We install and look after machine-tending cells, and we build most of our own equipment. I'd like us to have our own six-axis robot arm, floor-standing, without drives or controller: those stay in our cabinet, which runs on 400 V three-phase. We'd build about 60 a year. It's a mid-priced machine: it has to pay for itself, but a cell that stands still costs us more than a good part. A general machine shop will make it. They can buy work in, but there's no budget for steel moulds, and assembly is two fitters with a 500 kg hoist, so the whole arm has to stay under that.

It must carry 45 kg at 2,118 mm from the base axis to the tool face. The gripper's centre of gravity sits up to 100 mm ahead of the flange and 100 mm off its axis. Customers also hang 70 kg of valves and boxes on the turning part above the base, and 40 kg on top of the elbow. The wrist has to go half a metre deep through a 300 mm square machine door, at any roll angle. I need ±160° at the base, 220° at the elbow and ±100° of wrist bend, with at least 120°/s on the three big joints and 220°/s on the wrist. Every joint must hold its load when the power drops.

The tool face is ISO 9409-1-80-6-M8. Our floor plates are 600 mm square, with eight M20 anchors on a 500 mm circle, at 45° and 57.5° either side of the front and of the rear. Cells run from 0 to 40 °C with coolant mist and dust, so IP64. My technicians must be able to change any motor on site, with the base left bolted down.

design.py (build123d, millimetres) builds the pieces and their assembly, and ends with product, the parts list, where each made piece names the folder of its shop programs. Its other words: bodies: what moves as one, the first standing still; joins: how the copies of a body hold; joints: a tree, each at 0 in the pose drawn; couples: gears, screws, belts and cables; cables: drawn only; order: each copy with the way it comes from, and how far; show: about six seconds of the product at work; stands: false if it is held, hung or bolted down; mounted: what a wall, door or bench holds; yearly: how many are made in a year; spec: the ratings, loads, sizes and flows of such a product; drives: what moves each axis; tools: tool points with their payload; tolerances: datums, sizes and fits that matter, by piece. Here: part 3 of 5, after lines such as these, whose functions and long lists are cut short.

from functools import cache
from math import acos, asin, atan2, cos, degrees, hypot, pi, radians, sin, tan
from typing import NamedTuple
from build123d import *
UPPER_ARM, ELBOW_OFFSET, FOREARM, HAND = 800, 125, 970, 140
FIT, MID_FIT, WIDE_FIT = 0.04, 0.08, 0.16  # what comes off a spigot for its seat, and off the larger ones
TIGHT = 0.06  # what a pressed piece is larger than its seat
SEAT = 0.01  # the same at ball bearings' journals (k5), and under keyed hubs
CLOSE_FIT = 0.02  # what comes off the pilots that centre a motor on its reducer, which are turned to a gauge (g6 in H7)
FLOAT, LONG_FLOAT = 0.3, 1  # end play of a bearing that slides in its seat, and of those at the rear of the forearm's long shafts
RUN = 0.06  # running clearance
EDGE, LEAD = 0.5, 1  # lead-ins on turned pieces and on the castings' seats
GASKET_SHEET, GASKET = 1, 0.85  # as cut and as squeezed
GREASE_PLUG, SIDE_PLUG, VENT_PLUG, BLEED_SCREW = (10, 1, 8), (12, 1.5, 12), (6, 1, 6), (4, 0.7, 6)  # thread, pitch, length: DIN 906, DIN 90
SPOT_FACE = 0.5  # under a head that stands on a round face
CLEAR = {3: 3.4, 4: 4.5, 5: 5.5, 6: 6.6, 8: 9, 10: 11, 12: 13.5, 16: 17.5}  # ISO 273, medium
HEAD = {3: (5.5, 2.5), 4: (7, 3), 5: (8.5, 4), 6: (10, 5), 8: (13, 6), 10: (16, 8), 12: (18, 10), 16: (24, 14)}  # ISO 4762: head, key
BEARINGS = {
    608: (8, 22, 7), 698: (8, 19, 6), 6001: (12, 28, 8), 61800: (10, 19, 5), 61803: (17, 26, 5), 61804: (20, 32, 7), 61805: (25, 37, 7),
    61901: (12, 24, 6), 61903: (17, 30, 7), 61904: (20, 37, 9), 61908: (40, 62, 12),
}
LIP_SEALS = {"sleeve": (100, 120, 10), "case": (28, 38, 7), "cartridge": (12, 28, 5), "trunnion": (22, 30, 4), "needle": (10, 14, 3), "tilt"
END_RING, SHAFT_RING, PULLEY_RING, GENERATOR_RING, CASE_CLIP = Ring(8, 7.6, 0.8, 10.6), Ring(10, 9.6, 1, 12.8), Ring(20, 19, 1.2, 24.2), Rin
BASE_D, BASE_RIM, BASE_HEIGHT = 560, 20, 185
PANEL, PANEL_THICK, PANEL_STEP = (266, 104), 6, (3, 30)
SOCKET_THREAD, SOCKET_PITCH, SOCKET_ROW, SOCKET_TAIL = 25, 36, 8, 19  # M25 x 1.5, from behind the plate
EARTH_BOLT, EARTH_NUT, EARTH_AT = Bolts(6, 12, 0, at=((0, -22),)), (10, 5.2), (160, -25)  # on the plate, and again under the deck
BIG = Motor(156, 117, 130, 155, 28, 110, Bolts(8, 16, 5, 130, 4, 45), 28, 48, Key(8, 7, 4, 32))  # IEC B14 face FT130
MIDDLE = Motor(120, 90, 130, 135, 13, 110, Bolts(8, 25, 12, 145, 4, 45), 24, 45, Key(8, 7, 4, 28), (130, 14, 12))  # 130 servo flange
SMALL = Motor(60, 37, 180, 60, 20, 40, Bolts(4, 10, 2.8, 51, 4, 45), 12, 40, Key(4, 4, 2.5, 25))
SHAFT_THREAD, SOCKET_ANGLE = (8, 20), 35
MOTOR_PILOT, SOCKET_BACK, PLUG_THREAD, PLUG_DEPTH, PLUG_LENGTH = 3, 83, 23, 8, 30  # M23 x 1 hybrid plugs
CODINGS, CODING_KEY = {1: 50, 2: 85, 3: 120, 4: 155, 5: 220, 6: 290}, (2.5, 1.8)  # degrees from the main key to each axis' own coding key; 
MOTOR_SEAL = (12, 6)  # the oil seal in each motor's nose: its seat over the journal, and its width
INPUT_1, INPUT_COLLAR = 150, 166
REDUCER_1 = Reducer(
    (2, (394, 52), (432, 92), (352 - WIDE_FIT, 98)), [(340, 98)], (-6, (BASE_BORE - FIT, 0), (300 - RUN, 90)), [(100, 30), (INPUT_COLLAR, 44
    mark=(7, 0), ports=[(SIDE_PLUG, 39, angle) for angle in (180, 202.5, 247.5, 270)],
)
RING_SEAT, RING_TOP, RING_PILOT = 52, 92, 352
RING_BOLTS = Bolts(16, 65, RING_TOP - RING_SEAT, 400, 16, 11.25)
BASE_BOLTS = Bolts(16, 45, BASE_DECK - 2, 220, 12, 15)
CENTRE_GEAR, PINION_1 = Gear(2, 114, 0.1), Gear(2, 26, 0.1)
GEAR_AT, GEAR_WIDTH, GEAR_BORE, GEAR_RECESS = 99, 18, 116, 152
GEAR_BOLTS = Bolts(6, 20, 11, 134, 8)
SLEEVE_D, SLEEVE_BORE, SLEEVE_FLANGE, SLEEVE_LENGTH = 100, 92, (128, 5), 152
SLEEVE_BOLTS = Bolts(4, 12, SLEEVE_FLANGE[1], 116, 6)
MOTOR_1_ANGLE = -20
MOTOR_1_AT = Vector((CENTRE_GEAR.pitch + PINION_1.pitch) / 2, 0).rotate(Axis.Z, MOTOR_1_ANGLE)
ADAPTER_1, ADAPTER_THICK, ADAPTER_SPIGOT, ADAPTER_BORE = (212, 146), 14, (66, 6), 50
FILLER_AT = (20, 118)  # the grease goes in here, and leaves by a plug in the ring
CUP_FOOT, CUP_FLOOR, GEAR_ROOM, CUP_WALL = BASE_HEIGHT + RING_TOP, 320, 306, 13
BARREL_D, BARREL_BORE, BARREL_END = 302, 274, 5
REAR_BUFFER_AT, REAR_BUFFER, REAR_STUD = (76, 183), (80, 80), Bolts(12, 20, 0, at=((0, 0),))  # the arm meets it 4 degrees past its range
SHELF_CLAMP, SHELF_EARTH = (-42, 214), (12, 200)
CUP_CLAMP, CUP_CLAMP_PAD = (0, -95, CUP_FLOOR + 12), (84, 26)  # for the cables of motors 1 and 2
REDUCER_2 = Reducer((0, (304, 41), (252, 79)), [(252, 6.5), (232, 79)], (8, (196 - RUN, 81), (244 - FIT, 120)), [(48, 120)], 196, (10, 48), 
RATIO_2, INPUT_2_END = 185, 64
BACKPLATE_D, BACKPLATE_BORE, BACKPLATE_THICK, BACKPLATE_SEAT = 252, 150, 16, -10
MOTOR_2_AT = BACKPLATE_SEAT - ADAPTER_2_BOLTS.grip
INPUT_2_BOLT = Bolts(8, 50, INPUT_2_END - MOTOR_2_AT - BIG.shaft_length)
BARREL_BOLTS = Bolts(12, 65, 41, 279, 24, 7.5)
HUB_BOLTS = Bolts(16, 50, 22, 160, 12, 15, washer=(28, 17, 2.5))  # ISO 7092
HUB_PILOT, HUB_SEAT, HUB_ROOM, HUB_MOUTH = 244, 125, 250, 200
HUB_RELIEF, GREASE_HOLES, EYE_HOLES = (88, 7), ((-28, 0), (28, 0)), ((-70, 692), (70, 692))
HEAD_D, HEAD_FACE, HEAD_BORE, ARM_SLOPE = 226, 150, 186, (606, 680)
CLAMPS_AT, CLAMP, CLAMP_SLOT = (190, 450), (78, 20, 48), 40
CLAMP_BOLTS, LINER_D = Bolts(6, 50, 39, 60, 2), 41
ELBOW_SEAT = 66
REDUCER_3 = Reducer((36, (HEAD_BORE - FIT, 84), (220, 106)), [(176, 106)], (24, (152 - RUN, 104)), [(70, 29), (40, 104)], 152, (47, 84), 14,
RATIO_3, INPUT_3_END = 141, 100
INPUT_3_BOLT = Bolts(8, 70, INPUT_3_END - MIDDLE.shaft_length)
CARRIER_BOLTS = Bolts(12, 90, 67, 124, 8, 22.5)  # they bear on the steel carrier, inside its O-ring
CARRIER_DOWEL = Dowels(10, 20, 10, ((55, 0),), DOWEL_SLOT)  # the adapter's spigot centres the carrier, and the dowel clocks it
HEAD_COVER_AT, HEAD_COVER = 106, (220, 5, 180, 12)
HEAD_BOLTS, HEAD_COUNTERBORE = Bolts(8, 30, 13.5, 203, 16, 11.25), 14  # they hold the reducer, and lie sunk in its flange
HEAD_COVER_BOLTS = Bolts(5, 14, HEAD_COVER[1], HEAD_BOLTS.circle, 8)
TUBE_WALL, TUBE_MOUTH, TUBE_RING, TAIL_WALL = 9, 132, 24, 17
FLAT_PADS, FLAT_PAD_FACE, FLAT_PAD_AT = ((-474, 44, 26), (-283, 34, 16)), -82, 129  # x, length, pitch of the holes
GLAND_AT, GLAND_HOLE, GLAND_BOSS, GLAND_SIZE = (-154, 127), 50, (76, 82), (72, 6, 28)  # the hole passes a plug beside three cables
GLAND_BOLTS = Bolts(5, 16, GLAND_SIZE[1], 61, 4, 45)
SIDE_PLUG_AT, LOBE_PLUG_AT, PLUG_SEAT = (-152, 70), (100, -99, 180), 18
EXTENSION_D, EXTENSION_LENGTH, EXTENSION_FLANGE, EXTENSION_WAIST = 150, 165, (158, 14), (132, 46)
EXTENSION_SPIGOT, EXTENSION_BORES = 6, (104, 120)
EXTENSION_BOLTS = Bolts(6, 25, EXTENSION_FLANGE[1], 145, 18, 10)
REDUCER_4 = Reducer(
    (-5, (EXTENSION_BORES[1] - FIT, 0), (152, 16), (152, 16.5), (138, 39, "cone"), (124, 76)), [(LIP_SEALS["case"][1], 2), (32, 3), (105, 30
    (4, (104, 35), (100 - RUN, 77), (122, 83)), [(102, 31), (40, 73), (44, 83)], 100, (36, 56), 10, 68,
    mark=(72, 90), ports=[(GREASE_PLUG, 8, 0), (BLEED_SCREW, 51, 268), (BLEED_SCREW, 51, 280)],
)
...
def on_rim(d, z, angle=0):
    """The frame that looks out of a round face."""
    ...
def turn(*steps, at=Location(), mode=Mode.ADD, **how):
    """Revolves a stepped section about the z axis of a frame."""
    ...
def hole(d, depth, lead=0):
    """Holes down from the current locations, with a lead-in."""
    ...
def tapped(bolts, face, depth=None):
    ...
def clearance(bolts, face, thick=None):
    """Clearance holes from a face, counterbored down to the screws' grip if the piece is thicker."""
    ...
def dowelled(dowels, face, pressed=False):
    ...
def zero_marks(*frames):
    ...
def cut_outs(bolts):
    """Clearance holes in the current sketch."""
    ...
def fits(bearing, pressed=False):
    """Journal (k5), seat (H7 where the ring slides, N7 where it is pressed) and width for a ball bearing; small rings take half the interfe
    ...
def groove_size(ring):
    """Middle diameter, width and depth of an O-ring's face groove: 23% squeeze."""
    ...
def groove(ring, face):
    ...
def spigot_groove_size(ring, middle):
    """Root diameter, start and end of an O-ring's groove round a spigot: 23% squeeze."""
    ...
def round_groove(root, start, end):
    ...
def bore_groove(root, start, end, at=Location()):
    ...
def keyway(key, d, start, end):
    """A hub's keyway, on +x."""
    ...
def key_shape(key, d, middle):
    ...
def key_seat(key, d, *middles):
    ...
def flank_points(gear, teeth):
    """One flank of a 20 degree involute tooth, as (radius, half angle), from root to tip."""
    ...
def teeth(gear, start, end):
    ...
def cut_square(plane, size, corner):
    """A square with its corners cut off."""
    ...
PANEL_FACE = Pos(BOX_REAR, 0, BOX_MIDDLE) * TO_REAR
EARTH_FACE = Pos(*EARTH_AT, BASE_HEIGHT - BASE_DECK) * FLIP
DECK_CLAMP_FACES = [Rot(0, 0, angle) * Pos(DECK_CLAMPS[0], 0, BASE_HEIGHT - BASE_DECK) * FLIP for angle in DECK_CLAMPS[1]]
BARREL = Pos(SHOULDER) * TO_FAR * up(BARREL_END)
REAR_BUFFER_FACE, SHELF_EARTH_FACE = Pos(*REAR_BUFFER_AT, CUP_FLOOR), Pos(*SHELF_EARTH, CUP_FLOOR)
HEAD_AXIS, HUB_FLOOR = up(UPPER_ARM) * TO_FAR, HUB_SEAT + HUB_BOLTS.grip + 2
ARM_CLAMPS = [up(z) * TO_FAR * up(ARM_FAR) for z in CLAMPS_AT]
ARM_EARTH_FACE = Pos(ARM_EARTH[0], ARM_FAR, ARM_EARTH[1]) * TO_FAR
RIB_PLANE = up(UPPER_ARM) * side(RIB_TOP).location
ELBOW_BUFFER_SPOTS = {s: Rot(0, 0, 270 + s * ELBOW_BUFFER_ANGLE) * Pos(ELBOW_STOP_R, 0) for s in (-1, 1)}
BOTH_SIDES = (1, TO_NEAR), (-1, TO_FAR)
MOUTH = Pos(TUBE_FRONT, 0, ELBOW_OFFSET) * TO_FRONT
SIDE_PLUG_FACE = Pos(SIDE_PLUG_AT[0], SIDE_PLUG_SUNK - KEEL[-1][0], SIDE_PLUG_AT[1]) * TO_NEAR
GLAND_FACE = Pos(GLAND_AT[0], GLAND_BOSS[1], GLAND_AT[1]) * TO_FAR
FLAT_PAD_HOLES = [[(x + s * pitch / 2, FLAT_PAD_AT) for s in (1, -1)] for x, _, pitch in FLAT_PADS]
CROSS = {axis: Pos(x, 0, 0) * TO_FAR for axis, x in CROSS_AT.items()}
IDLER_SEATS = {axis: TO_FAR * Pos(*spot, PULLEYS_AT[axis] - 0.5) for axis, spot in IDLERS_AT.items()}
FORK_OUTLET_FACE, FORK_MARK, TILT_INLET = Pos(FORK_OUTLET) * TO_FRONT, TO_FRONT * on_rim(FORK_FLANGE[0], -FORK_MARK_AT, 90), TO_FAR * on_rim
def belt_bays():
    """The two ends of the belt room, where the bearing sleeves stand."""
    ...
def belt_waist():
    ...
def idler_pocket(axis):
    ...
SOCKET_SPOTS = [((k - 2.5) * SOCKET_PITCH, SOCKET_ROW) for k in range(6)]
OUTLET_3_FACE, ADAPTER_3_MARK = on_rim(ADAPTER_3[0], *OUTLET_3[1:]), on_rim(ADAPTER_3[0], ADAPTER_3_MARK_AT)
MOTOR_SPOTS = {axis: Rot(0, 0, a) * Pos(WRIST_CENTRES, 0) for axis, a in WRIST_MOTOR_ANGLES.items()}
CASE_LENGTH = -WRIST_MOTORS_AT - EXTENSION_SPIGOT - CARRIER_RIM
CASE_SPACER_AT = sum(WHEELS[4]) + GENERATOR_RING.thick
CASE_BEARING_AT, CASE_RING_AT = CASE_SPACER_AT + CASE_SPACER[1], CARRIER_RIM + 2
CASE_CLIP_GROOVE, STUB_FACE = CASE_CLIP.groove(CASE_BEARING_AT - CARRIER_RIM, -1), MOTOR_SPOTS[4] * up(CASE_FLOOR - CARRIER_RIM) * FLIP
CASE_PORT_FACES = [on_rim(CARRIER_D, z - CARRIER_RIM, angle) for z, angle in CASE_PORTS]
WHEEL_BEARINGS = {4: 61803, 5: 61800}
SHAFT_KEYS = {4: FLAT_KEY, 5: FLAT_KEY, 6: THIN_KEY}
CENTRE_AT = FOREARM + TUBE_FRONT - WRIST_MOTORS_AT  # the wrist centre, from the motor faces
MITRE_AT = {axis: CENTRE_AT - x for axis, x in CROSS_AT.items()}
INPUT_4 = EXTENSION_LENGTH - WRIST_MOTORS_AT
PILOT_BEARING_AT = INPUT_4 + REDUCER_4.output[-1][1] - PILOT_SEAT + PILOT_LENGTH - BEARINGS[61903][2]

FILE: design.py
NOSE_END, NOSE_BEARING = MITRE_AT[5] + SHAFT_NOSE[1], CENTRE_AT - NOSE_BEARING_AT - BEARINGS[698][2]
RINGS_AT = WHEELS[5][0] + BEARINGS[61800][2], MITRE_AT[6] - MITRE_BACK - SHAFT_RING.thick
NOSE_RING_AT, GENERATOR_RING_AT = CENTRE_AT - NOSE_BEARING_AT, INPUT_4 + WAVE_GENERATOR[-1][1]
RING_GROOVES = {4: [GENERATOR_RING.groove(CASE_SPACER_AT, -1), GENERATOR_RING.groove(GENERATOR_RING_AT)], 5: [], 6: [SHAFT_RING.groove(RINGS_AT[0]), SHAFT_RING.groove(MITRE_AT[6] - MITRE_BACK, -1), END_RING.groove(NOSE_RING_AT)]}
KEYS_AT = {axis: (sum(WHEELS[axis]) - WHEEL_BOSSES[axis] + 0.5 - key.length / 2, INPUT_4 + 18 if axis == 4 else MITRE_AT[axis] - MITRE_BACK + 7) for axis, key in SHAFT_KEYS.items()}
# Each bearing, wheel and gear goes on from the nearer end, over its own seat only, and stops on a shoulder or a ring.
# The mitre gear of shaft 6 goes on in the forearm, where no anvil reaches: it slides on by hand, and its key and set screw hold it
SHAFT_STEPS = {
    4: (WHEELS[4][0] + 6, (SHAFTS[4][0] + SEAT, CASE_BEARING_AT + BEARINGS[61805][2]), (SHAFT_BODIES[4], INPUT_4 + WAVE_GENERATOR[0]), (SHAFTS[4][0] - CLOSE_FIT, GENERATOR_RING_AT + RING_END)),
    5: (WHEELS[5][0] + 6.5, (SHAFTS[5][0] + SEAT, WHEELS[4][0] + BEARINGS[61803][2]), (SHAFT_BODIES[5], PILOT_BEARING_AT), (SHAFTS[5][0] + SEAT, MITRE_AT[5] - SHAFT_FROM), (SHAFT_NOSE[0], NOSE_END)),
    6: (
        CARRIER_THICK - BEARINGS[608][2], (fits(608)[0], CARRIER_THICK), (SHAFTS[6][0] + SEAT, RINGS_AT[0] + 3), (SHAFT_BODIES[6], NOSE_END - NEEDLES[1] - 2),
        (SHAFTS[6][0] + SEAT, NOSE_END + 1), (SHAFTS[6][0] - CLOSE_FIT, MITRE_AT[6] - SHAFT_FROM), (SHAFT_BODIES[6], NOSE_BEARING), (fits(698)[0], NOSE_RING_AT + RING_END),
    ),
}


def make_motor_carrier():
    """It closes the gear case; the heads of the motors' inner screws are bedded in sealant. The rear bearing of shaft 6 floats in it."""
    _, seat, width = fits(608)
    with BuildPart() as carrier:
        turn(0, (CARRIER_D, CARRIER_RIM), (CASE_BORE - CLOSE_FIT, CARRIER_THICK), bore=[(0, 2.5), (seat - 5, CARRIER_THICK - width - LONG_FLOAT), (seat, CARRIER_THICK)])
        round_groove(*spigot_groove_size("case", CASE_RING_AT))
        for spot in MOTOR_SPOTS.values():
            with Locations(spot * FLIP):
                hole(SMALL.pilot, MOTOR_PILOT + 0.5, EDGE)
                hole(MOTOR_SHAFT_HOLE, CARRIER_THICK)
            groove("wrist motor", spot * up(MOTOR_PILOT) * FLIP)
            clearance(SMALL.bolts, spot * up(CARRIER_THICK), CARRIER_THICK)
        with Locations(up(CARRIER_RIM)), PACK_BOLTS.spots():
            hole(CLEAR[PACK_BOLTS.d], CARRIER_RIM)
        dowelled(CASE_DOWEL, up(CARRIER_RIM))
    return carrier.part


def make_gear_case():
    """A shoulder and a ring hold the bearing of shaft 4 against the wave generator's thrust; that of the axis 4 pinion floats in the floor."""
    (_, seat, width), (_, seal, seal_width) = fits(61805, True), LIP_SEALS["case"]
    room, shoulder, top = CASE_FLOOR - CARRIER_RIM, CASE_BEARING_AT + width - CARRIER_RIM, CASE_LENGTH + CASE_SPIGOT
    with BuildPart() as case:
        turn(0, (CARRIER_D, CASE_LENGTH), (EXTENSION_BORES[0] - MID_FIT, top), bore=[(CASE_BORE, room), (seat, shoulder), (seat - 4, top - seal_width - 1), (seal, top)])
        bore_groove(*CASE_CLIP_GROOVE)
        with Locations(STUB_FACE):
            hole(BEARINGS[61901][1], BEARINGS[61901][2] + LONG_FLOAT, EDGE)
        with Locations(up(CASE_DOWEL.depth(pressed=True))), CASE_DOWEL.spots():
            hole(CASE_DOWEL.d, CASE_DOWEL.depth(pressed=True))
        with Locations(up(CASE_LENGTH)), PACK_BOLTS.spots():
            hole(CLEAR[PACK_BOLTS.d], CASE_LENGTH)
        with Locations(*CASE_PORT_FACES):
            hole(GREASE_PLUG[0], (CARRIER_D - CASE_BORE) / 2 + 1)
    return case.part


def wheel_bores(axis):
    """The seat of the bearing that carries the next shaft, if there is one, and the shaft's own."""
    seats = [(BEARINGS[WHEEL_BEARINGS[axis]][1], BEARINGS[WHEEL_BEARINGS[axis]][2] + LONG_FLOAT)] if axis in WHEEL_BEARINGS else []
    return [*seats, (SHAFTS[axis][0], WHEELS[axis][1])]

def wrist_wheel(axis):
    d, length = SHAFTS[axis][0], WHEELS[axis][1]
    with BuildPart() as wheel:
        turn(0, (WRIST_WHEEL.tip, WRIST_FACE), (WHEEL_HUB, length - WHEEL_BOSSES[axis]), (d + 2 * WHEEL_BOSS, length), bore=wheel_bores(axis), edge=0.3)
        keyway(SHAFT_KEYS[axis], d, 0, length)
        teeth(WRIST_WHEEL, 0, WRIST_FACE)
    return wheel.part


def make_axis_4_wheel():
    return wrist_wheel(4)


def make_axis_5_wheel():
    return wrist_wheel(5)


def make_axis_6_wheel():
    return wrist_wheel(6)


def pinion_stations(axis):
    """From a wrist pinion's rear end: where its teeth start, its length, and its set screw."""
    start = WHEELS[axis][0] - WRIST_PINION_FROM - 0.5
    return (start, start + WRIST_FACE + 1, 6.5) if start else (0, 2 * WRIST_FACE + 1, WRIST_FACE + 6)


def wrist_pinion(axis):
    start, length, screw = pinion_stations(axis)
    end = start + WRIST_FACE + 1
    steps = [(WRIST_PINION_HUB, start), (WRIST_PINION.tip, end)] if start else [(WRIST_PINION.tip, end), (WRIST_PINION_HUB, length)]
    with BuildPart() as pinion:
        turn(0, *steps, bore=[(SMALL.shaft, length)], edge=0.3)
        keyway(SMALL.key, SMALL.shaft, 0, length)
        with Locations(Plane.YZ.offset(WRIST_PINION_HUB / 2) * Pos(0, screw)):
            hole(WRIST_PINION_SET, WRIST_PINION_HUB / 2 - SMALL.shaft / 2)
        teeth(WRIST_PINION, start, end)
    return pinion.part


def make_axis_4_pinion():
    return wrist_pinion(4)


def make_axis_5_pinion():
    return wrist_pinion(5)


def make_axis_6_pinion():
    return wrist_pinion(6)


PINION_END = WRIST_PINION_FROM + pinion_stations(4)[1]
STUB_STEPS = PINION_END - STUB_SEAT, (SMALL.shaft + STUB_PRESS, PINION_END), (STUB_COLLAR, CASE_FLOOR), (fits(61901)[0], CASE_FLOOR + BEARINGS[61901][2])


def make_pinion_stub():
    """Pressed into the axis 4 pinion, whose teeth lie beyond the motor's shaft, it carries three quarters of their load to the gear case."""
    with BuildPart() as stub:
        turn(*STUB_STEPS)
    return stub.part


def wrist_shaft(axis):
    """One of the three coaxial shafts, from the motor faces."""
    (d, bore), end = SHAFTS[axis], SHAFT_STEPS[axis][-1][1]
    with BuildPart() as shaft:
        turn(*SHAFT_STEPS[axis], bore=[(bore, end - NEEDLES[1]), (NEEDLES[0], end)] if axis == 5 else [(bore, end)], edge=0.3)
        key_seat(SHAFT_KEYS[axis], d, *KEYS_AT[axis])
        for ring in RING_GROOVES[axis]:
            round_groove(*ring)
    return shaft.part


def make_axis_4_shaft():
    return wrist_shaft(4)


def make_axis_5_shaft():
    return wrist_shaft(5)


def make_axis_6_shaft():
    return wrist_shaft(6)


def make_extension_tube():
    (rear, front), waist = EXTENSION_BORES, EXTENSION_WAIST
    with BuildPart() as tube:
        turn(-EXTENSION_SPIGOT, (TUBE_MOUTH - MID_FIT, 0), EXTENSION_FLANGE, waist, (EXTENSION_D, EXTENSION_LENGTH), bore=[(rear, waist[1] + 8), (front, EXTENSION_LENGTH)])
        clearance(EXTENSION_BOLTS, up(EXTENSION_FLANGE[1]))
        tapped(COLLAR_BOLTS, up(EXTENSION_LENGTH))
        tapped(PACK_BOLTS, up(-EXTENSION_SPIGOT) * OVER)
    return tube.part


def make_wrist_pilot():
    """It centres the fork on the reducer, and carries the middle shaft's front bearing."""
    _, seat, width = fits(61903, True)
    with BuildPart() as pilot:
        turn(0, (PILOT_D + TIGHT, PILOT_SEAT), (PILOT_D - FIT, PILOT_LENGTH), bore=[(seat - 5, PILOT_LENGTH - width), (seat, PILOT_LENGTH)])
    return pilot.part


# ---------------------------------------------------------------- Wrist: made pieces, each from the apex of its mitre gear but for the caps and plates
SLEEVE_END = BELT_FLOOR + CARTRIDGE_FLANGE[1]
GEAR_KEY_AT = MITRE_BACK - 7
INPUT_5 = TILT_NEAR - REDUCER_5.case[0]
TILT_KEYS = (INPUT_KEY, INPUT_5 - 2 - INPUT_KEY.length / 2), (THIN_KEY, PULLEYS_AT[5] + PULLEY_WIDTH / 2)
CARTRIDGE_ENDS = {axis: at - 1 for axis, at in PULLEYS_AT.items()}
CARTRIDGE_SEALS_AT = {axis: end - LIP_SEALS["cartridge"][2] for axis, end in CARTRIDGE_ENDS.items()}
PULLEY_BEARINGS_AT = {axis: at - 0.5 - BEARINGS[6001][2] for axis, at in CARTRIDGE_SEALS_AT.items()}
HOLLOW_BEARING_AT, PULLEY_RING_AT, HOLLOW_KEY_AT = SLEEVE_END - BEARINGS[61904][2], PULLEYS_AT[6] + PULLEY_WIDTH, PULLEYS_AT[6] + PULLEY_WIDTH / 2
HOLLOW_END = PULLEY_RING_AT + RING_END
TRUNNION_SEAL_AT, NEEDLE_SEAL_AT = HOLLOW_BEARING_AT - 1 - LIP_SEALS["trunnion"][2], HOLLOW_END - LIP_SEALS["needle"][2]
NEEDLES_AT = HOLLOW_BEARING_AT  # the needles lie inside the hollow shaft's own bearing
COVER_AT = FORK_FAR + GASKET
TAIL_BEARING_AT = COVER_AT + TAIL_SHOULDER[1]
TAIL_RING_AT = TAIL_BEARING_AT + BEARINGS[608][2]
TRUNNION_JOURNAL = BEARINGS[61908][0] - CLOSE_FIT


def bearing_sleeve(outside, bearing, outer_bore, ring):
    """The bearing at the mitre gear is pressed in and takes its thrust; the one at the pulley floats. An O-ring and a lip seal keep the grease from the belts."""
    _, seat, width = fits(bearing, True)
    with BuildPart() as sleeve:
        turn(CARTRIDGE_FROM, *outside, bore=[(seat, CARTRIDGE_FROM + width), *outer_bore])
        round_groove(*spigot_groove_size(ring, SLEEVE_RING_AT))
        clearance(CARTRIDGE_BOLTS, up(SLEEVE_END))
    return sleeve.part


def cartridge(axis):
    """That of axis 5 has a nose, which brings its outer bearing up to the pulley."""
    end = CARTRIDGE_ENDS[axis]
    outside = [(CARTRIDGE_D - FIT, BELT_FLOOR), (CARTRIDGE_FLANGE[0], SLEEVE_END)] + [(CARTRIDGE_NOSE, end)] * (end > SLEEVE_END)
    with BuildPart() as part:
        add(bearing_sleeve(outside, 61901, [(BEARINGS[61901][1] - 3, PULLEY_BEARINGS_AT[axis] - FLOAT), (BEARINGS[6001][1], end)], "cartridge"))
        Box(CARTRIDGE_FLATS, 2 * SLEEVE_END, 4 * SLEEVE_END, mode=Mode.INTERSECT)
    return part.part


def make_cartridge():
    return cartridge(6)


def make_long_cartridge():
    return cartridge(5)


def make_trunnion():
    """The tilt body's far bearing slides on it, so that the reducer alone locates axis 5; it is hardened where the tilt body's seal runs."""
    outside = (TRUNNION_JOURNAL, FAR_SEAT), (TRUNNION_D - FIT, BELT_FLOOR), (CARTRIDGE_FLANGE[0], SLEEVE_END)
    bore = (BEARINGS[61804][1] - 5, TRUNNION_SEAL_AT), (LIP_SEALS["trunnion"][1], HOLLOW_BEARING_AT - FLOAT), (BEARINGS[61904][1], SLEEVE_END)
    return bearing_sleeve(outside, 61804, bore, "trunnion")


def cross_steps(axis):
    (d, _, width), seat, pulley = fits(61901), SHAFTS[6][0] + SEAT, PULLEYS_AT[axis]
    return SHAFT_FROM, (seat, MITRE_BACK), (d, CARTRIDGE_FROM + width), (round(d) + 2, PULLEY_BEARINGS_AT[axis]), (d, pulley), (seat, pulley + PULLEY_WIDTH)


def cross_shaft(axis):
    with BuildPart() as shaft:
        turn(*cross_steps(axis), edge=0.3)
        key_seat(THIN_KEY, SHAFTS[6][0], GEAR_KEY_AT, PULLEYS_AT[axis] + PULLEY_WIDTH / 2)
    return shaft.part


def make_long_cross_shaft():
    return cross_shaft(5)


def make_short_cross_shaft():
    return cross_shaft(6)


HOLLOW_STEPS = SHAFT_FROM, (SHAFTS[5][0] + SEAT, MITRE_BACK), (fits(61804)[0], CARTRIDGE_FROM + BEARINGS[61804][2]), (LIP_SEALS["trunnion"][0], HOLLOW_BEARING_AT), (fits(61904)[0], HOLLOW_END)
TILT_STEPS = INPUT_5 - INPUT_KEY.length - 4, (SHAFTS[6][0] - CLOSE_FIT, INPUT_5 + 4), (SHAFTS[6][0] + SEAT, TAIL_BEARING_AT), (TAIL_JOURNAL, TAIL_RING_AT + RING_END)


def make_hollow_shaft():
    seat, bore = SHAFTS[5]
    with BuildPart() as shaft:
        turn(*HOLLOW_STEPS, bore=[(bore, NEEDLES_AT), (NEEDLES[0], HOLLOW_END)], edge=0.3)
        key_seat(FLAT_KEY, seat, GEAR_KEY_AT)
        key_seat(FLAT_KEY, BEARINGS[61904][0], HOLLOW_KEY_AT)
        round_groove(*PULLEY_RING.groove(PULLEY_RING_AT))
    return shaft.part


def make_tilt_shaft():
    """It leads the axis 5 drive through the tilt body. Its pulley lies between the needles, whose race is hardened, and the bearing in the belt cover, which locates it."""
    with BuildPart() as shaft:
        turn(*TILT_STEPS, edge=0.3)
        for key, middle in TILT_KEYS:
            key_seat(key, SHAFTS[6][0], middle)
        round_groove(*END_RING.groove(TAIL_RING_AT))
    return shaft.part


def belt_cover_outline():
    half, knee, end, end_half = BELT_COVER
    with BuildSketch() as sketch:
        with BuildLine():
            Polyline((0, -half), (knee, -half), (end, -end_half), (end, end_half), (knee, half), (0, half))
            ThreePointArc((0, half), (-half, 0), (0, -half))
        make_face()
        fillet(vertices().filter_by(lambda v: v.X > 1), 6)
    return sketch.sketch


def belt_cover_pocket():
    start, end, _ = BELT_COVER_POCKET
    with BuildSketch() as pocket:
        with Locations((start, 0)):
            RectangleRounded(end - start, BELT_ROOM, BELT_CORNER, align=(Align.MIN, Align.CENTER))
    return pocket.sketch


def make_belt_cover():
    """Dowelled to the fork, it carries the tilt shaft's outer bearing."""
    top = up(BELT_COVER_THICK)
    with BuildPart() as cover:
        extrude(belt_cover_outline(), BELT_COVER_THICK)
        chamfer(faces().sort_by(Axis.Z)[-1].edges(), BELT_COVER_EDGE)
        extrude(belt_cover_pocket(), BELT_COVER_POCKET[2], mode=Mode.SUBTRACT)
        with Locations(top):
            hole(BEARINGS[608][1], BELT_COVER_THICK - TAIL_SHOULDER[1], EDGE)
            hole(TAIL_SHOULDER[0], BELT_COVER_THICK)
        clearance(BELT_COVER_BOLTS, top)
        dowelled(COVER_DOWELS, top)
        tapped(TAIL_BOLTS, top)
    return cover.part


def make_tail_cap():
    """It is centred on the tilt shaft's bearing, and shuts its outer ring in."""
    (d, thick, hollow), proud = TAIL_CAP, TAIL_RING_AT - COVER_AT - BELT_COVER_THICK
    with BuildPart() as cap:
        turn(0, (d, thick), bore=[(BEARINGS[608][1] + CAP_PLAY, proud + RUN), (TAIL_SHOULDER[0], hollow), (0, thick)], edge=0.3)
        clearance(TAIL_BOLTS, up(thick))
        groove("tail", FLIP)
    return cap.part


def make_belt_gasket():
    with BuildPart() as gasket:
        with BuildSketch():
            add(belt_cover_outline())
            add([belt_bays(), belt_waist(), *map(idler_pocket, IDLERS_AT)], mode=Mode.SUBTRACT)
            cut_outs(BELT_COVER_BOLTS)
            with COVER_DOWELS.spots():
                Circle(CLEAR[COVER_DOWELS.d] / 2, mode=Mode.SUBTRACT)
        extrude(amount=GASKET_SHEET)
    return gasket.part


def make_mark_plate():
    """A sighting line for axis 5 is engraved across it."""
    width, height, thick = MARK_PLATE
    with BuildPart() as plate:
        with BuildSketch():
            Polygon((width / 2 + 1, 0), (9, height / 2), (-9, height / 2), (-width / 2 - 1, 0), (-9, -height / 2), (9, -height / 2), align=None)
            fillet(vertices(), 10)
            cut_outs(MARK_BOLTS)
        extrude(amount=thick)
        with Locations(up(thick)):
            Box(MARK_LINE, 0.3, 0.6, mode=Mode.SUBTRACT)
    return plate.part


def make_top_cap():
    """It closes a hole through which a belt's tension is measured. Its O-ring holds it, and a blade goes under its rim."""
    head, high, spigot, deep = TOP_CAP
    with BuildPart() as cap:
        turn(-deep, (spigot - CAP_PLAY, 0), TOP_CAP_LIP, (head, high))
        round_groove(*spigot_groove_size("cap", -deep / 2))
    return cap.part


NOSE_CAP_DEPTH = NOSE_BEARING_AT - FORK_GAP[0][3] + FLOAT


def make_nose_cap():
    """It is glued in hard against the flange of the nose bearing, with its head just clear of the fork."""
    head, high, spigot, hollow = NOSE_CAP
    with BuildPart() as cap:
        turn(-NOSE_CAP_DEPTH, (spigot - RUN, 0), (head, high), bore=[(hollow, 0), (0, high)])
    return cap.part


FLANGE_MARK, JACK_FACE = on_rim(FLANGE_COLLAR[0], FLANGE_COLLAR[1] / 2, REDUCER_6.mark[1]), Rot(0, 0, CAP_JACK[2]) * Pos(CAP_JACK[1], 0, FLANGE_CAP)
FLANGE_BACK = up(-FLANGE_SPIGOT[1]) * FLIP


def make_tool_flange():
    pilot, deep = FLANGE_PILOT
    floor = FLANGE_THICK - deep - FLANGE_CAP
    with BuildPart() as flange:
        turn(-FLANGE_SPIGOT[1], (FLANGE_SPIGOT[0] - FIT, FLANGE_RELIEF), FLANGE_COLLAR, (FLANGE_D, FLANGE_THICK), bore=[(0, floor), (pilot, FLANGE_THICK)])
        clearance(FLANGE_BOLTS._replace(grip=FLANGE_BOLTS.grip + FLANGE_SPIGOT[1]), up(floor), floor + FLANGE_SPIGOT[1])
        tapped(TOOL_BOLTS, up(FLANGE_THICK))
        with Locations(up(FLANGE_THICK)), PolarLocations(FLANGE_CIRCLE / 2, 1, TOOL_DOWEL_AT):
            hole(*TOOL_DOWEL)
        dowelled(FLANGE_DOWEL, FLANGE_BACK)
        zero_marks(FLANGE_MARK)
    return flange.part


def make_flange_cap():
    """Its O-ring holds it."""
    with BuildPart() as cap:
        turn(0, (FLANGE_PILOT[0] - RUN, FLANGE_CAP), edge=0.3)
        round_groove(*spigot_groove_size("flange", FLANGE_CAP / 2))
        with Locations(JACK_FACE):
            hole(CAP_JACK[0], FLANGE_CAP)
    return cap.part


# ---------------------------------------------------------------- Bought: standard parts
@cache
def make_screw(d, length):
    """ISO 4762."""
    head, key = HEAD[d]
    with BuildPart() as screw:
        turn(-length, (d, 0), (head, d), edge=0.1 * d)
        with BuildSketch(Plane.XY.offset(d)):
            RegularPolygon(key / 2, 6, major_radius=False)
        extrude(amount=-0.55 * d, mode=Mode.SUBTRACT)
    return screw.part


@cache
def make_button_screw(d, length):
    """ISO 7380."""
    with BuildPart() as screw:
        turn(-length, (d, 0), (1.9 * d, 0.08 * d), (1.7 * d, 0.22 * d, "cone"), (0.8 * d, 0.55 * d, "cone"), edge=0.3)
        with BuildSketch(Plane.XY.offset(0.55 * d)):
            RegularPolygon(0.3 * d, 6, major_radius=False)
        extrude(amount=-0.33 * d, mode=Mode.SUBTRACT)
    return screw.part


@cache
def make_set_screw(d, length):
    """ISO 4026."""
    with BuildPart() as screw:
        turn(-length, (d, 0), edge=0.1 * d)
        with BuildSketch():
            RegularPolygon(d / 4, 6, major_radius=False)
        extrude(amount=-0.4 * length, mode=Mode.SUBTRACT)
    return screw.part


@cache
def make_screw_plug():
    """DIN 908, M12 x 1.5."""
    with BuildPart() as plug:
        turn(-SIDE_PLUG[2], (SIDE_PLUG[0], 0), (17, 3))
        with BuildSketch(Plane.XY.offset(3)):
            RegularPolygon(3, 6, major_radius=False)
        extrude(amount=-7, mode=Mode.SUBTRACT)
    return plug.part


def make_earth_nut():
    """ISO 4032."""
    with BuildPart() as nut:
        with BuildSketch():
            RegularPolygon(EARTH_NUT[0] / 2, 6, major_radius=False)
            Circle(EARTH_BOLT.d / 2, mode=Mode.SUBTRACT)
        extrude(amount=EARTH_NUT[1])
    return nut.part


@cache
def make_ring(d, bore, width, edge=0.3):
    """Washers, spacers, pins, caps and bearing rings."""
    with BuildPart() as ring:
        turn(0, (d, width), bore=[(bore, width)], edge=edge)
    return ring.part


@cache
def make_dowel(d, length, pull=0):
    """ISO 2338, or with a thread to pull it by, ISO 8735 (m6)."""
    with BuildPart() as dowel:
        turn(0, (d + SEAT * bool(pull), length), edge=0.1 * d)
        if pull:
            with Locations(up(length)):
                hole(pull, d)
    return dowel.part


@cache
def make_retaining_ring(size):
    """Without its lugs, and with the mean width of its tapered rim."""
    (bore, d), thick = sorted((size.root, size.root + 0.75 * (size.rim - size.root))), size.thick
    with BuildPart() as ring:
        turn(0, (d, thick), bore=[(bore, thick)], edge=0)
        Box(d, 0.15 * size.seat, 3 * thick, align=(Align.MAX, Align.CENTER, Align.CENTER), mode=Mode.SUBTRACT)
    return ring.part


@cache
def make_lip_seal(shaft, seat, width):
    """A cup, whose lip is drawn as it stands before the shaft widens it."""
    out, lip, wall = seat / 2 + 0.1, shaft / 2, width / 4
    section = [(out, 0), (out, width), (lip + wall / 2, width), (lip - wall / 4, 1.5 * wall), (lip + wall / 2, wall / 2), (lip + wall, wall), (lip + 1.5 * wall, width - wall), (out - wall, width - wall), (out - wall, 0)]
    with BuildPart() as seal:
        revolve(outline(section, Plane.XZ))
    return seal.part


def make_bearing_ring(number, inner, flange=()):
    bore, d, width = BEARINGS[number]
    land, balls, start, end = bore + 0.32 * (d - bore), (bore + d) / 2, width / 3, 2 * width / 3
    with BuildPart() as ring:
        add(make_ring(land, bore, width) if inner else make_ring(d, land + RUN, width))
        if inner:
            turn(start, (balls, end), bore=[(land, end)], edge=0)
        else:
            turn(start - RUN / 2, (balls + RUN, end + RUN / 2), edge=0, mode=Mode.SUBTRACT)
        if flange:
            turn(width - flange[1], (flange[0], width), bore=[(d - 1, width)], edge=0)
    return ring.part


def make_o_ring(bore, cord):
    with BuildPart() as torus:
        Torus((bore + cord) / 2, cord / 2)
    return torus.part


@cache
def make_key(key):
    with BuildPart() as part:
        extrude(key_shape(key, 2 * key.sunk, 0), key.height)
    return part.part


@cache
def make_buffer(size):
    with BuildPart() as buffer:
        Box(*size, align=(Align.CENTER, Align.CENTER, Align.MAX))
        fillet(edges().filter_by(lambda e: e.center().Z > 1 - size[2]), 2.5)
    return buffer.part


def make_rear_buffer():
    with BuildPart() as buffer:
        turn(-REAR_STUD.length, (REAR_STUD.d, 0), REAR_BUFFER, edge=LEAD)
    return buffer.part


def make_liner(strands):
    with BuildPart() as liner:
        with BuildSketch():
            Circle(LINER_D / 2)
            for axis, (r, angle) in strands.items():
                with PolarLocations(r, 1, angle):
                    Circle(CABLE_D[axis] / 2, mode=Mode.SUBTRACT)
        extrude(amount=CLAMP[1] / 2, both=True)
    return liner.part


def make_gland():
    """Its two halves close round a liner; they are drawn as one."""
    flange, thick, high = GLAND_SIZE
    with BuildPart() as gland:
        turn(-3, (GLAND_HOLE - 0.3, 0), (flange, thick), (GLAND_HOLE, high), bore=[(CLAMP_SLOT, high)], edge=LEAD)
        clearance(GLAND_BOLTS, up(thick))
    return gland.part


def coding_keys(axis, r, z, length, mode=Mode.ADD):
    """A connector's main key, and the narrower one that only this axis has."""
    for angle, width in zip((0, CODINGS[axis]), CODING_KEY):
        with Locations(Rot(0, 0, angle) * Pos(0, r, z)):
            Box(width, CODING_KEY[0], length, mode=mode)


def make_plug(axis):
    """The coded receptacle that is screwed into the motor, and the cable's plug on it, drawn as one."""
    with BuildPart() as plug:
        turn(-PLUG_DEPTH + 1.5, (PLUG_THREAD, 0), (27, 14), (22, PLUG_LENGTH), edge=LEAD)
        coding_keys(axis, 13.5, 7, 14, Mode.SUBTRACT)
    return plug.part


def make_panel_socket(axis):
    """It is screwed in from behind the plate, with its cable on it."""
    with BuildPart() as socket:
        turn(-SOCKET_TAIL, (20, -5), (SOCKET_THREAD, PANEL_THICK + 2), (PLUG_THREAD, 28), bore=[(0, 14), (19, 28)])
        with BuildSketch():
            RegularPolygon(14, 6, major_radius=False, rotation=30)
        extrude(amount=-5)
        coding_keys(axis, 9.5, 21, 12)
    return socket.part


@cache
def make_mitre_gear(axis):
    """Straight mitre gear, module 1.5, 24 teeth; the apex is the origin, and a tooth stands on +x."""
    pitch, slope = MITRE.pitch / 2, sin(pi / 4)
    cone, small = pitch / slope, 1 - MITRE_FACE * slope / pitch
    heel = lambda over: (pitch + over * slope, pitch - over * slope)
    tip, root = heel(MITRE.module), heel(-1.25 * MITRE.module - 0.5)
    bore, step = SHAFTS[axis][0] / 2, 2 * pi / MITRE.teeth
    flank = [(r - cone, r * sin(step * slope / 2 - a)) for r, a in flank_points(MITRE, MITRE.teeth / slope)]
    flank.append((flank[-1][0] + 0.6, flank[-1][1] + 0.35))
    gap = flank + [(u, -v) for u, v in flank[::-1]]
    with BuildPart() as one:
        for size in (small - 0.05, 1.05):
            add(outline([(size * u, size * v) for u, v in gap], Plane((size * pitch, 0, size * pitch), (1, 0, -1), (1, 0, 1))))
        loft(ruled=True)
    with BuildPart() as gear:
        toe = [(small * r, small * z) for r, z in (root, tip)]
        revolve(outline([(bore, toe[0][1]), *toe, tip, root, (MITRE_HUB / 2, root[1]), (MITRE_HUB / 2, MITRE_BACK), (bore, MITRE_BACK)], Plane.XZ))
        with PolarLocations(0, MITRE.teeth, 180 / MITRE.teeth):
            add(one.part, mode=Mode.SUBTRACT)
        keyway(SHAFT_KEYS[axis], 2 * bore, 0, MITRE_BACK)
        with Locations(on_rim(MITRE_HUB, HUB_SCREW_AT)):
            hole(HUB_SCREW, MITRE_HUB / 2 - bore)
    return gear.part


@cache
def toothed_pulley(axis, bore, key, flange):
    d, count = PULLEY_D[axis], PULLEY_TEETH[axis]
    with BuildPart() as pulley:
        turn(0, *([(d + 4.5, flange), (d, PULLEY_WIDTH - flange), (d + 4.5, PULLEY_WIDTH)] if flange else [(d, PULLEY_WIDTH)]), bore=[(bore, PULLEY_WIDTH)], edge=0.3)
        with Locations(up(PULLEY_WIDTH - flange)), PolarLocations(d / 2 - 0.6, count, 180 / count):
            hole(3.1, PULLEY_WIDTH - 2 * flange)
        keyway(key, bore, 0, PULLEY_WIDTH)
    return pulley.part


def make_pulley(axis, flange=0):
    """One pulley of each pair has no flanges, so that the belt slides on. The set screw lies well under the teeth's roots."""
    d, bore = PULLEY_D[axis], SHAFTS[6][0]
    with BuildPart() as pulley:
        add(toothed_pulley(axis, bore, THIN_KEY, flange))
        with Locations(on_rim(d, PULLEY_WIDTH / 2)):
            hole(HUB_SCREW, (d - bore) / 2)
        if flange:
            with Locations(FLIP):
                hole(*PULLEY_RECESS)
    return pulley.part


def make_hollow_pulley():
    """Its rim is too thin for a set screw: its boss bears on the bearing's inner ring, and a retaining ring holds it there."""
    bore, boss = BEARINGS[61904][0], SLEEVE_END - PULLEYS_AT[6]
    with BuildPart() as pulley:
        add(toothed_pulley(6, bore, FLAT_KEY, PULLEY_FLANGE))
        turn(boss, (PULLEY_BOSS, 1), bore=[(bore, 1)], edge=0)
        keyway(FLAT_KEY, bore, boss, 1)
    return pulley.part


def belt_loop(axis, back):
    """Round both pulleys and under the idler, so far out from the pulleys' tips."""
    r, wheel = PULLEY_D[axis] / 2 + back, IDLER[0] / 2 + BELT[1] - back
    idler, ends = Vector(IDLERS_AT[axis]) + Vector(IDLER_THROW, 0).rotate(Axis.Z, IDLER_TURNS[axis]), (Vector(), Vector(CROSS_AT[axis], 0))
    a, b = ((idler - end).normalized().rotate(Axis.Z, s * degrees(acos((r + wheel) / (idler - end).length))) for s, end in zip((1, -1), ends))
    with BuildSketch() as loop:
        with BuildLine():
            Line((0, -r), ends[1] - (0, r))
            ThreePointArc(ends[1] - (0, r), ends[1] + (r, 0), ends[1] + b * r)
            Line(ends[1] + b * r, idler - b * wheel)
            ThreePointArc(idler - b * wheel, idler - (a + b).normalized() * wheel, idler - a * wheel)
            Line(idler - a * wheel, a * r)
            ThreePointArc(a * r, (-r, 0), (0, -r))
        make_face()
    return loop.sketch


def make_belt(axis):
    """Its back; the teeth lie in the pulleys' grooves."""
    with BuildPart() as belt:
        with BuildSketch():
            add(belt_loop(axis, BELT[1]))
            add(belt_loop(axis, 0), mode=Mode.SUBTRACT)
        extrude(amount=BELT[0] / 2, both=True)
    return belt.part


def make_idler_stud():
    """The tension roller's eccentric hub, about its screw; a hexagon key turns it."""
    top = up(IDLER_HUB[1])
    with BuildPart() as stud:
        turn(0, IDLER_COLLAR, IDLER_HUB, edge=0.3, at=Pos(IDLER_THROW, 0))
        clearance(IDLER_BOLT, top)
        with BuildSketch(Plane(top)), Locations((2 * IDLER_THROW + 0.5, 0)):
            RegularPolygon(1.5, 6, major_radius=False)
        extrude(amount=-5, mode=Mode.SUBTRACT)
    return stud.part


# ---------------------------------------------------------------- Bought: servo motors, from the mounting face, shaft toward +z
def motor_inside(m):
    """Stator outside and bore, bearing bore and outside, brake; then the stator's ends, and those of the rear bearing, which lies under the winding."""
    return (m.body - 8, m.stator_bore, m.shaft + 2, 2 * m.shaft + 4, m.body - (8 if m is SMALL else 24)), (-18, 54 - m.length, 58 - m.length, 46 - m.length)


def socket_of(m):
    return up(-m.length) * FLIP if m is SMALL else up(-SOCKET_BACK) * Rot(0, 0, SOCKET_ANGLE) * TO_REAR * up(m.body / 2)


@cache
def make_motor_housing(m):
    (stator, _, journal, seat, brake), (front, rear, shield, back) = motor_inside(m)
    with BuildPart() as housing:
        bore = [(brake, back), (seat, rear - 1), (stator, front + 1), (seat, -5), (journal + 1, MOTOR_PILOT - MOTOR_SEAL[1]), (journal + MOTOR_SEAL[0], MOTOR_PILOT)]
        turn(m.cover_length - m.length, (m.body, 0), (m.pilot - CLOSE_FIT, MOTOR_PILOT), bore=bore)
        turn(rear - 2, (seat + 6, shield), bore=[(seat, shield)], edge=0)
        if m.flange:
            with BuildSketch():
                add(cut_square(Plane.XY, *m.flange[:2]))
                Circle(m.body / 2 - 1, mode=Mode.SUBTRACT)
            extrude(amount=-m.flange[2])
            clearance(m.bolts, Location())
        else:
            tapped(m.bolts, Location())
        if m is not SMALL:
            with Locations(socket_of(m)):
                hole(PLUG_THREAD, PLUG_DEPTH)
    return housing.part


@cache
def make_motor_cover(m):
    with BuildPart() as cover:
        with BuildSketch(Plane.XY.offset(-m.length)):
            if m is SMALL:
                Circle(m.cover / 2)
            elif m is BIG:
                RectangleRounded(m.cover, m.cover, 18)
            else:
                add(cut_square(Plane.XY, m.cover, 16))
                with m.bolts.spots():
                    Circle(HEAD[m.bolts.d][0] / 2 + 0.5, mode=Mode.SUBTRACT)  # the flange's screws go in through these
        extrude(amount=m.cover_length)
        chamfer(faces().sort_by(Axis.Z)[0].edges(), LEAD)
        with Locations(up(m.cover_length - m.length)):
            hole(*((66, m.cover_length) if m is MIDDLE else (motor_inside(m)[0][4], m.cover_length - 9)))
        with Locations(up(-m.length) * FLIP):
            if m is not BIG:
                hole(*((104, 3) if m is MIDDLE else (PLUG_THREAD, PLUG_DEPTH)))
    return cover.part


@cache
def make_stator(m):
    (d, bore, *_), (front, rear, *_) = motor_inside(m)
    with BuildPart() as stator:
        turn(rear, (d - 6, rear + 5), (d, front - 5), (d - 6, front), bore=[(bore + 4, rear + 5), (bore, front - 5), (bore + 4, front)], edge=LEAD)
    return stator.part


@cache
def make_rotor(m):
    (_, bore, journal, _, _), (front, rear, shield, _) = motor_inside(m)
    with BuildPart() as rotor:
        steps = (journal - RUN, shield + RUN), (journal + 4, rear + 5), (bore - 1.5, front - 5), (journal + 4, front + 1 - RUN), (journal - RUN, MOTOR_PILOT), (m.shaft - FIT / 2, m.shaft_length)
        turn(14 - m.length, (8, 22 - m.length), *steps)
        extrude(key_shape(m.key, m.shaft, m.shaft_length - 2 - m.key.length / 2), m.key.height)
        if m is not SMALL:
            with Locations(up(m.shaft_length)):
                hole(*SHAFT_THREAD)
    return rotor.part


def make_motor_bearing(m):
    _, _, journal, seat, _ = motor_inside(m)[0]
    return make_ring(seat, journal, 12)


def make_motor_seal(m):
    journal = motor_inside(m)[0][2]
    return make_lip_seal(journal, journal + MOTOR_SEAL[0], MOTOR_SEAL[1])


@cache
def make_brake(m):
    (_, _, journal, _, d), (*_, back) = motor_inside(m)
    with BuildPart() as brake:
        turn(back - 24, (d - 2, back - 8), (d - 10, back - 3), (d - 2, back), bore=[(journal + 1, back)])
    return brake.part


@cache
def make_encoder(m):
    with BuildPart() as encoder:
        turn(9.5 - m.length - 5 * (m is MIDDLE), (min(65, m.body - 16), 22 - m.length), bore=[(0, 13 - m.length), (9, 22 - m.length)])
    return encoder.part


# ---------------------------------------------------------------- Bought: reducers, each in its joint's frame
def case_of(r):
    with BuildPart() as case:
        turn(*r.case, bore=r.case_bore)
        for plug, z, angle in r.ports:
            with Locations(port := r.on_case(z, angle)):
                hole(plug[0], hypot(port.position.X, port.position.Y) - r.journal / 2)
                if plug in (SIDE_PLUG, BLEED_SCREW):
                    hole(plug[0] + 6, SPOT_FACE)
        if r.mark:
            zero_marks(r.on_case(*r.mark))
    return case.part


def output_of(r):
    """The carrier, with a collar that runs between the two main bearings."""
    with BuildPart() as output:
        turn(*r.output, bore=r.output_bore)
        turn(r.bearings_at[0] + r.bearing_width + RUN, (r.case_bore[-1][0] - 4, r.bearings_at[1] - RUN), bore=[(r.journal - 2, r.bearings_at[1] - RUN)])
    return output.part


def make_main_bearing(r):
    return make_ring(r.case_bore[-1][0], r.journal, r.bearing_width, LEAD)


def make_output_seal(r):
    return make_lip_seal(r.journal, r.case_bore[-1][0], r.seal_width)


def input_of(start, *outside, bore, key, keyed):
    with BuildPart() as part:
        turn(start, *outside, bore=bore, edge=0.3)
        keyway(key, bore[0][0], start, keyed)
    return part.part

def make_axis_1_case():
    with BuildPart() as case:
        add(case_of(REDUCER_1))
        clearance(RING_BOLTS, up(RING_TOP))
        with Locations(up(RING_SEAT)), RING_BOLTS.spots():
            hole(38, 17)
            hole(26, RING_SEAT)
        groove("ring", up(RING_TOP))
    return case.part


def make_axis_1_carrier():
    with BuildPart() as carrier:
        add(output_of(REDUCER_1))
        tapped(BASE_BOLTS, FLIP)
        tapped(SLEEVE_BOLTS, up(REDUCER_1.output[0]) * FLIP)
        groove("sleeve", up(REDUCER_1.output[0]) * FLIP)
    return carrier.part


def make_axis_1_input():
    with BuildPart() as sleeve:
        turn(30 + RUN, (INPUT_COLLAR - 1, 44 - RUN), (INPUT_1 - RUN, GEAR_AT), (GEAR_BORE - FIT, GEAR_AT + 5), bore=[(SLEEVE_D + 6, GEAR_AT + 5)])
        tapped(GEAR_BOLTS, up(GEAR_AT))
    return sleeve.part


def make_axis_2_case():
    with BuildPart() as case:
        add(case_of(REDUCER_2))
        clearance(BARREL_BOLTS, up(BARREL_BOLTS.grip))
        groove("barrel", FLIP)
    return case.part


def make_axis_2_carrier():
    with BuildPart() as carrier:
        add(output_of(REDUCER_2))
        tapped(HUB_BOLTS, up(HUB_SEAT - BARREL_END))
        groove("hub", up(HUB_SEAT - BARREL_END))
    return carrier.part


def make_axis_2_input():
    end = MOTOR_2_AT + BIG.shaft_length
    return input_of(MOTOR_2_AT + 8, (46, end + 6), (36, INPUT_2_END), bore=[(BIG.shaft, end), (CLEAR[INPUT_2_BOLT.d], INPUT_2_END)], key=BIG.key, keyed=end)


def make_axis_3_case():
    flange = HEAD_COVER_AT + ELBOW_SEAT - HEAD_FACE
    with BuildPart() as case:
        add(case_of(REDUCER_3))
        with Locations(up(HEAD_COVER_AT)), HEAD_BOLTS.spots():
            hole(CLEAR[HEAD_BOLTS.d], flange)
            hole(HEAD_COUNTERBORE, flange - HEAD_BOLTS.grip)
        tapped(HEAD_COVER_BOLTS, up(HEAD_COVER_AT))
        groove("head", up(HEAD_COVER_AT))
    return case.part


def make_axis_3_carrier():
    start, (_, end) = REDUCER_3.output
    with BuildPart() as carrier:
        add(output_of(REDUCER_3))
        clearance(CARRIER_BOLTS, up(end), end - start)
        groove("carrier", up(start) * FLIP)
        dowelled(CARRIER_DOWEL, up(start) * FLIP, pressed=True)
    return carrier.part


def make_axis_3_input():
    end = MIDDLE.shaft_length
    return input_of(8, (38, end + 6), (28, INPUT_3_END), bore=[(MIDDLE.shaft, end), (CLEAR[INPUT_3_BOLT.d], INPUT_3_END)], key=MIDDLE.key, keyed=end)


def make_axis_4_case():
    with BuildPart() as case:
        add(case_of(REDUCER_4))
        clearance(COLLAR_BOLTS, up(40), 40)
        groove("collar", FLIP)
    return case.part


def make_axis_4_output():
    face = up(REDUCER_4.output[-1][1])
    with BuildPart() as output:
        add(output_of(REDUCER_4))
        tapped(FORK_BOLTS, face)
        dowelled(FORK_DOWEL, face, pressed=True)
        groove("fork", face)
        with Locations(face), PolarLocations(56, 20):
            Cylinder(3.5, 4, align=(Align.CENTER, Align.CENTER, Align.MIN))  # heads of the output ring's screws
    return output.part


def make_axis_4_input():
    end = WAVE_GENERATOR[-1][1]
    return input_of(*WAVE_GENERATOR, bore=[(SHAFTS[4][0], end)], key=FLAT_KEY, keyed=end)


def make_wrist_case(r, bolts, ring):
    with BuildPart() as case:
        add(case_of(r))
        clearance(bolts, up(bolts.grip))
        groove(ring, FLIP)
    return case.part


def make_axis_5_case():
    d, circle, count = FEED_HOLES
    with BuildPart() as case:
        add(make_wrist_case(REDUCER_5, TILT_5_BOLTS, "tilt 5"))
        with Locations(up(REDUCER_5.case[0]) * FLIP), PolarLocations(circle / 2, count):
            hole(d, REDUCER_5.case_bore[0][1] - REDUCER_5.case[0])
    return case.part


def make_axis_5_input():
    d, end = INPUT_5_COLLAR
    with BuildPart() as part:
        add(make_wrist_input(REDUCER_5.case[0], 1))
        turn(REDUCER_5.case_bore[0][1] + RUN, (d, end - RUN), bore=[(d - 10, end - RUN)], edge=0.3)
    return part.part


def make_axis_5_carrier():
    face = up(REDUCER_5.output[-1][1])
    with BuildPart() as carrier:
        add(output_of(REDUCER_5))
        tapped(NEAR_BOLTS, face)
        dowelled(NEAR_DOWELS, face, pressed=True)
    return carrier.part


def make_axis_6_carrier():
    with BuildPart() as carrier:
        add(output_of(REDUCER_6))
        tapped(FLANGE_BOLTS, up(REDUCER_6.output_bore[1][1]))
        dowelled(FLANGE_DOWEL, up(REDUCER_6.output_bore[1][1]), pressed=True)
    return carrier.part


def make_wrist_input(start, end):
    return input_of(start, (21, end), bore=[(SHAFTS[6][0], end)], key=THIN_KEY, keyed=end)


# ---------------------------------------------------------------- Where the joints and their drives stand
def in_mesh(wheel, pinion, toward):
    """The turn of a pinion that meshes with an unturned wheel, in the direction given."""
    return Rot(0, 0, toward + 180 + 180 / pinion.teeth + toward * wheel.teeth / pinion.teeth)


def screws(bolts, seat, make=make_screw):
    return [seat * spot * up(bolts.washer[2]) * make(bolts.d, bolts.length) for spot in bolts.spots().local_locations]


def washers(bolts, seat):
    return [seat * spot * make_ring(*bolts.washer, 0) for spot in bolts.spots().local_locations]


def pins(dowels, face, pull=0):
    """They stand out of the face that they are pressed into."""
    return [face * spot * up(dowels.proud - dowels.length) * make_dowel(dowels.d, dowels.length, pull) for spot in dowels.spots().local_locations]


def spacer(frame, bore):
    return frame * up(MITRE_BACK) * make_ring(SPACERS[bore], bore + 0.1, CARTRIDGE_FROM - MITRE_BACK, 0)


def o_ring(ring, face):
    return face * up(-groove_size(ring)[2] / 2) * make_o_ring(*O_RINGS[ring])


def spigot_ring(ring, frame):
    return frame * make_o_ring(*SPIGOT_RINGS[ring][:2])


def lip_seal(name, frame):
    """Its open side looks down the frame, at the grease."""
    return frame * make_lip_seal(*LIP_SEALS[name])


def keyed(frame, key, d, middle):
    return frame * Pos(d / 2 - key.sunk, 0, middle) * make_key(key)


def set_screw_on(frame, key, shaft, z, d, length):
    """It bears on the key."""
    return frame * up(z) * TO_REAR * up(key.top(shaft) + length) * make_set_screw(d, length)


def ports(axis, plug):
    """Where the plugs of one kind stand in a reducer's case."""
    reducer, frame = REDUCERS[axis]
    return [frame * reducer.on_case(z, angle) * up(-SPOT_FACE) for kind, z, angle in reducer.ports if kind == plug]


AXIS_1, AXIS_2, ARM, HOUSING, CENTRE = up(BASE_HEIGHT), BARREL, Pos(SHOULDER), Pos(ELBOW), Pos(WRIST)
AXIS_3, FORE = HOUSING * TO_FAR * up(ELBOW_SEAT), HOUSING * MOUTH
AXIS_4, PACK = FORE * up(EXTENSION_LENGTH), FORE * up(WRIST_MOTORS_AT)
AXIS_5, AXIS_6 = CENTRE * TO_NEAR * up(-TILT_NEAR), CENTRE * TO_FRONT * up(TILT_FRONT)
REDUCERS = {1: (REDUCER_1, AXIS_1), 2: (REDUCER_2, AXIS_2), 3: (REDUCER_3, AXIS_3), 4: (REDUCER_4, AXIS_4), 5: (REDUCER_5, AXIS_5), 6: (REDUCER_6, AXIS_6)}
SEAT_1, SEAT_2 = up(CUP_FLOOR) * Pos(MOTOR_1_AT), AXIS_2 * up(MOTOR_2_AT)
BACKPLATE, SLEEVE = AXIS_2 * up(BACKPLATE_SEAT), AXIS_1 * up(REDUCER_1.output[0])
MOTORS = {1: SEAT_1 * up(ADAPTER_THICK) * Rot(0, 0, 90) * OVER, 2: SEAT_2, 3: AXIS_3 * Rot(0, 0, 270), **{axis: PACK * spot for axis, spot in MOTOR_SPOTS.items()}}
ROTORS = {1: SEAT_1 * up(ADAPTER_THICK) * in_mesh(CENTRE_GEAR, PINION_1, MOTOR_1_ANGLE) * FLIP, 2: SEAT_2, 3: AXIS_3}
ROTORS |= {axis: PACK * Pos(spot.position) * in_mesh(WRIST_WHEEL, WRIST_PINION, WRIST_MOTOR_ANGLES[axis]) for axis, spot in MOTOR_SPOTS.items()}
MOTOR_OF = {1: BIG, 2: BIG, 3: MIDDLE, 4: SMALL, 5: SMALL, 6: SMALL}
PLUGS = {axis: MOTORS[axis] * socket_of(m) for axis, m in MOTOR_OF.items()}
HALF_TOOTH = Rot(0, 0, 180 / MITRE.teeth)
CARTRIDGES = [CENTRE * CROSS[5], CENTRE * CROSS[6], CENTRE * TO_FRONT]
SPINDLES, TRUNNION = [frame * HALF_TOOTH for frame in CARTRIDGES], CENTRE * TO_FAR
SPINDLE_AXES = 5, 6, 6
MITRES = {5: [PACK * up(MITRE_AT[5]) * FLIP, TRUNNION], 6: [*SPINDLES, PACK * up(MITRE_AT[6]) * FLIP]}
PULLEYS = [frame * up(PULLEYS_AT[axis]) for frame, axis in ((SPINDLES[0], 5), (SPINDLES[1], 6), (TRUNNION, 5))]
PANEL_SEAT, PILOT_AT = PANEL_FACE * up(GASKET), AXIS_4 * up(REDUCER_4.output[-1][1] - PILOT_SEAT)
FLANGE_AT = AXIS_6 * up(HAND - TILT_FRONT - FLANGE_THICK)
GLAND = HOUSING * GLAND_FACE
CLAMPS = [Pos(*SHELF_CLAMP, CUP_FLOOR), *[ARM * face for face in ARM_CLAMPS], *DECK_CLAMP_FACES, Pos(CUP_CLAMP)]
# Each liner looks along its cables, from the base outward
CLAMP_WAYS = [way * Rot(0, 0, roll) for way, roll in ((TO_FAR, 90), (TO_NEAR, 90), (TO_NEAR, 90), (TO_NEAR, 135), (TO_FAR, -45), (TO_NEAR, 0))]
*LINERS, DECK_TWINS, CUP_TWINS = (frame * up(CLAMP_SLOT / 2) * way for frame, way in zip(CLAMPS, CLAMP_WAYS))
LINERS.append(GLAND * up(GLAND_SIZE[2] - CLAMP[1] / 2 - 2) * OVER)
GREASE_POINTS = [
    *[ARM * TO_FAR * Pos(*spot, HUB_FLOOR) for spot in GREASE_HOLES], AXIS_3 * up(HEAD_COVER_AT + HEAD_COVER[3]), Pos(*FILLER_AT, CUP_FLOOR), *ports(2, GREASE_PLUG), AXIS_3 * OUTLET_3_FACE,
    *[PACK * up(CARRIER_RIM) * face * up(-SPOT_FACE) for face in CASE_PORT_FACES], *ports(4, GREASE_PLUG), CENTRE * FORK_OUTLET_FACE, CENTRE * TILT_INLET * up(-SPOT_FACE),
]
RING_PLUGS, VENTS, BLEEDS = ports(1, SIDE_PLUG), ports(5, VENT_PLUG) + ports(6, VENT_PLUG), ports(4, BLEED_SCREW)
IDLERS = [CENTRE * seat * Rot(0, 0, IDLER_TURNS[axis]) for axis, seat in IDLER_SEATS.items()]
EARTH_POINTS = [PANEL_SEAT * Pos(*EARTH_BOLT.at[0], PANEL_THICK), EARTH_FACE, SHELF_EARTH_FACE, ARM * ARM_EARTH_FACE]
ELBOW_BUFFERS = [ARM * RIB_PLANE * spot for spot in ELBOW_BUFFER_SPOTS.values()]
SIDE_PLUGS = [HOUSING * SIDE_PLUG_FACE, HOUSING * Pos(LOBE_PLUG_AT)]
PANEL_SOCKETS = {axis: PANEL_SEAT * Pos(*spot) for axis, spot in enumerate(SOCKET_SPOTS, 1)}
COVER_FACE = TRUNNION * up(COVER_AT + BELT_COVER_THICK)
PAD_CAPS = [HOUSING * Pos(x, s * (FLAT_PAD_FACE + 4), z) * way for s, way in BOTH_SIDES for x, z in FLAT_PAD_HOLES[1]]
ACCESS = [CENTRE * Pos(ACCESS_PLUG[0], 0, 0) * TO_REAR * spot for spot in FORK_BOLTS.spots().local_locations][::-1]
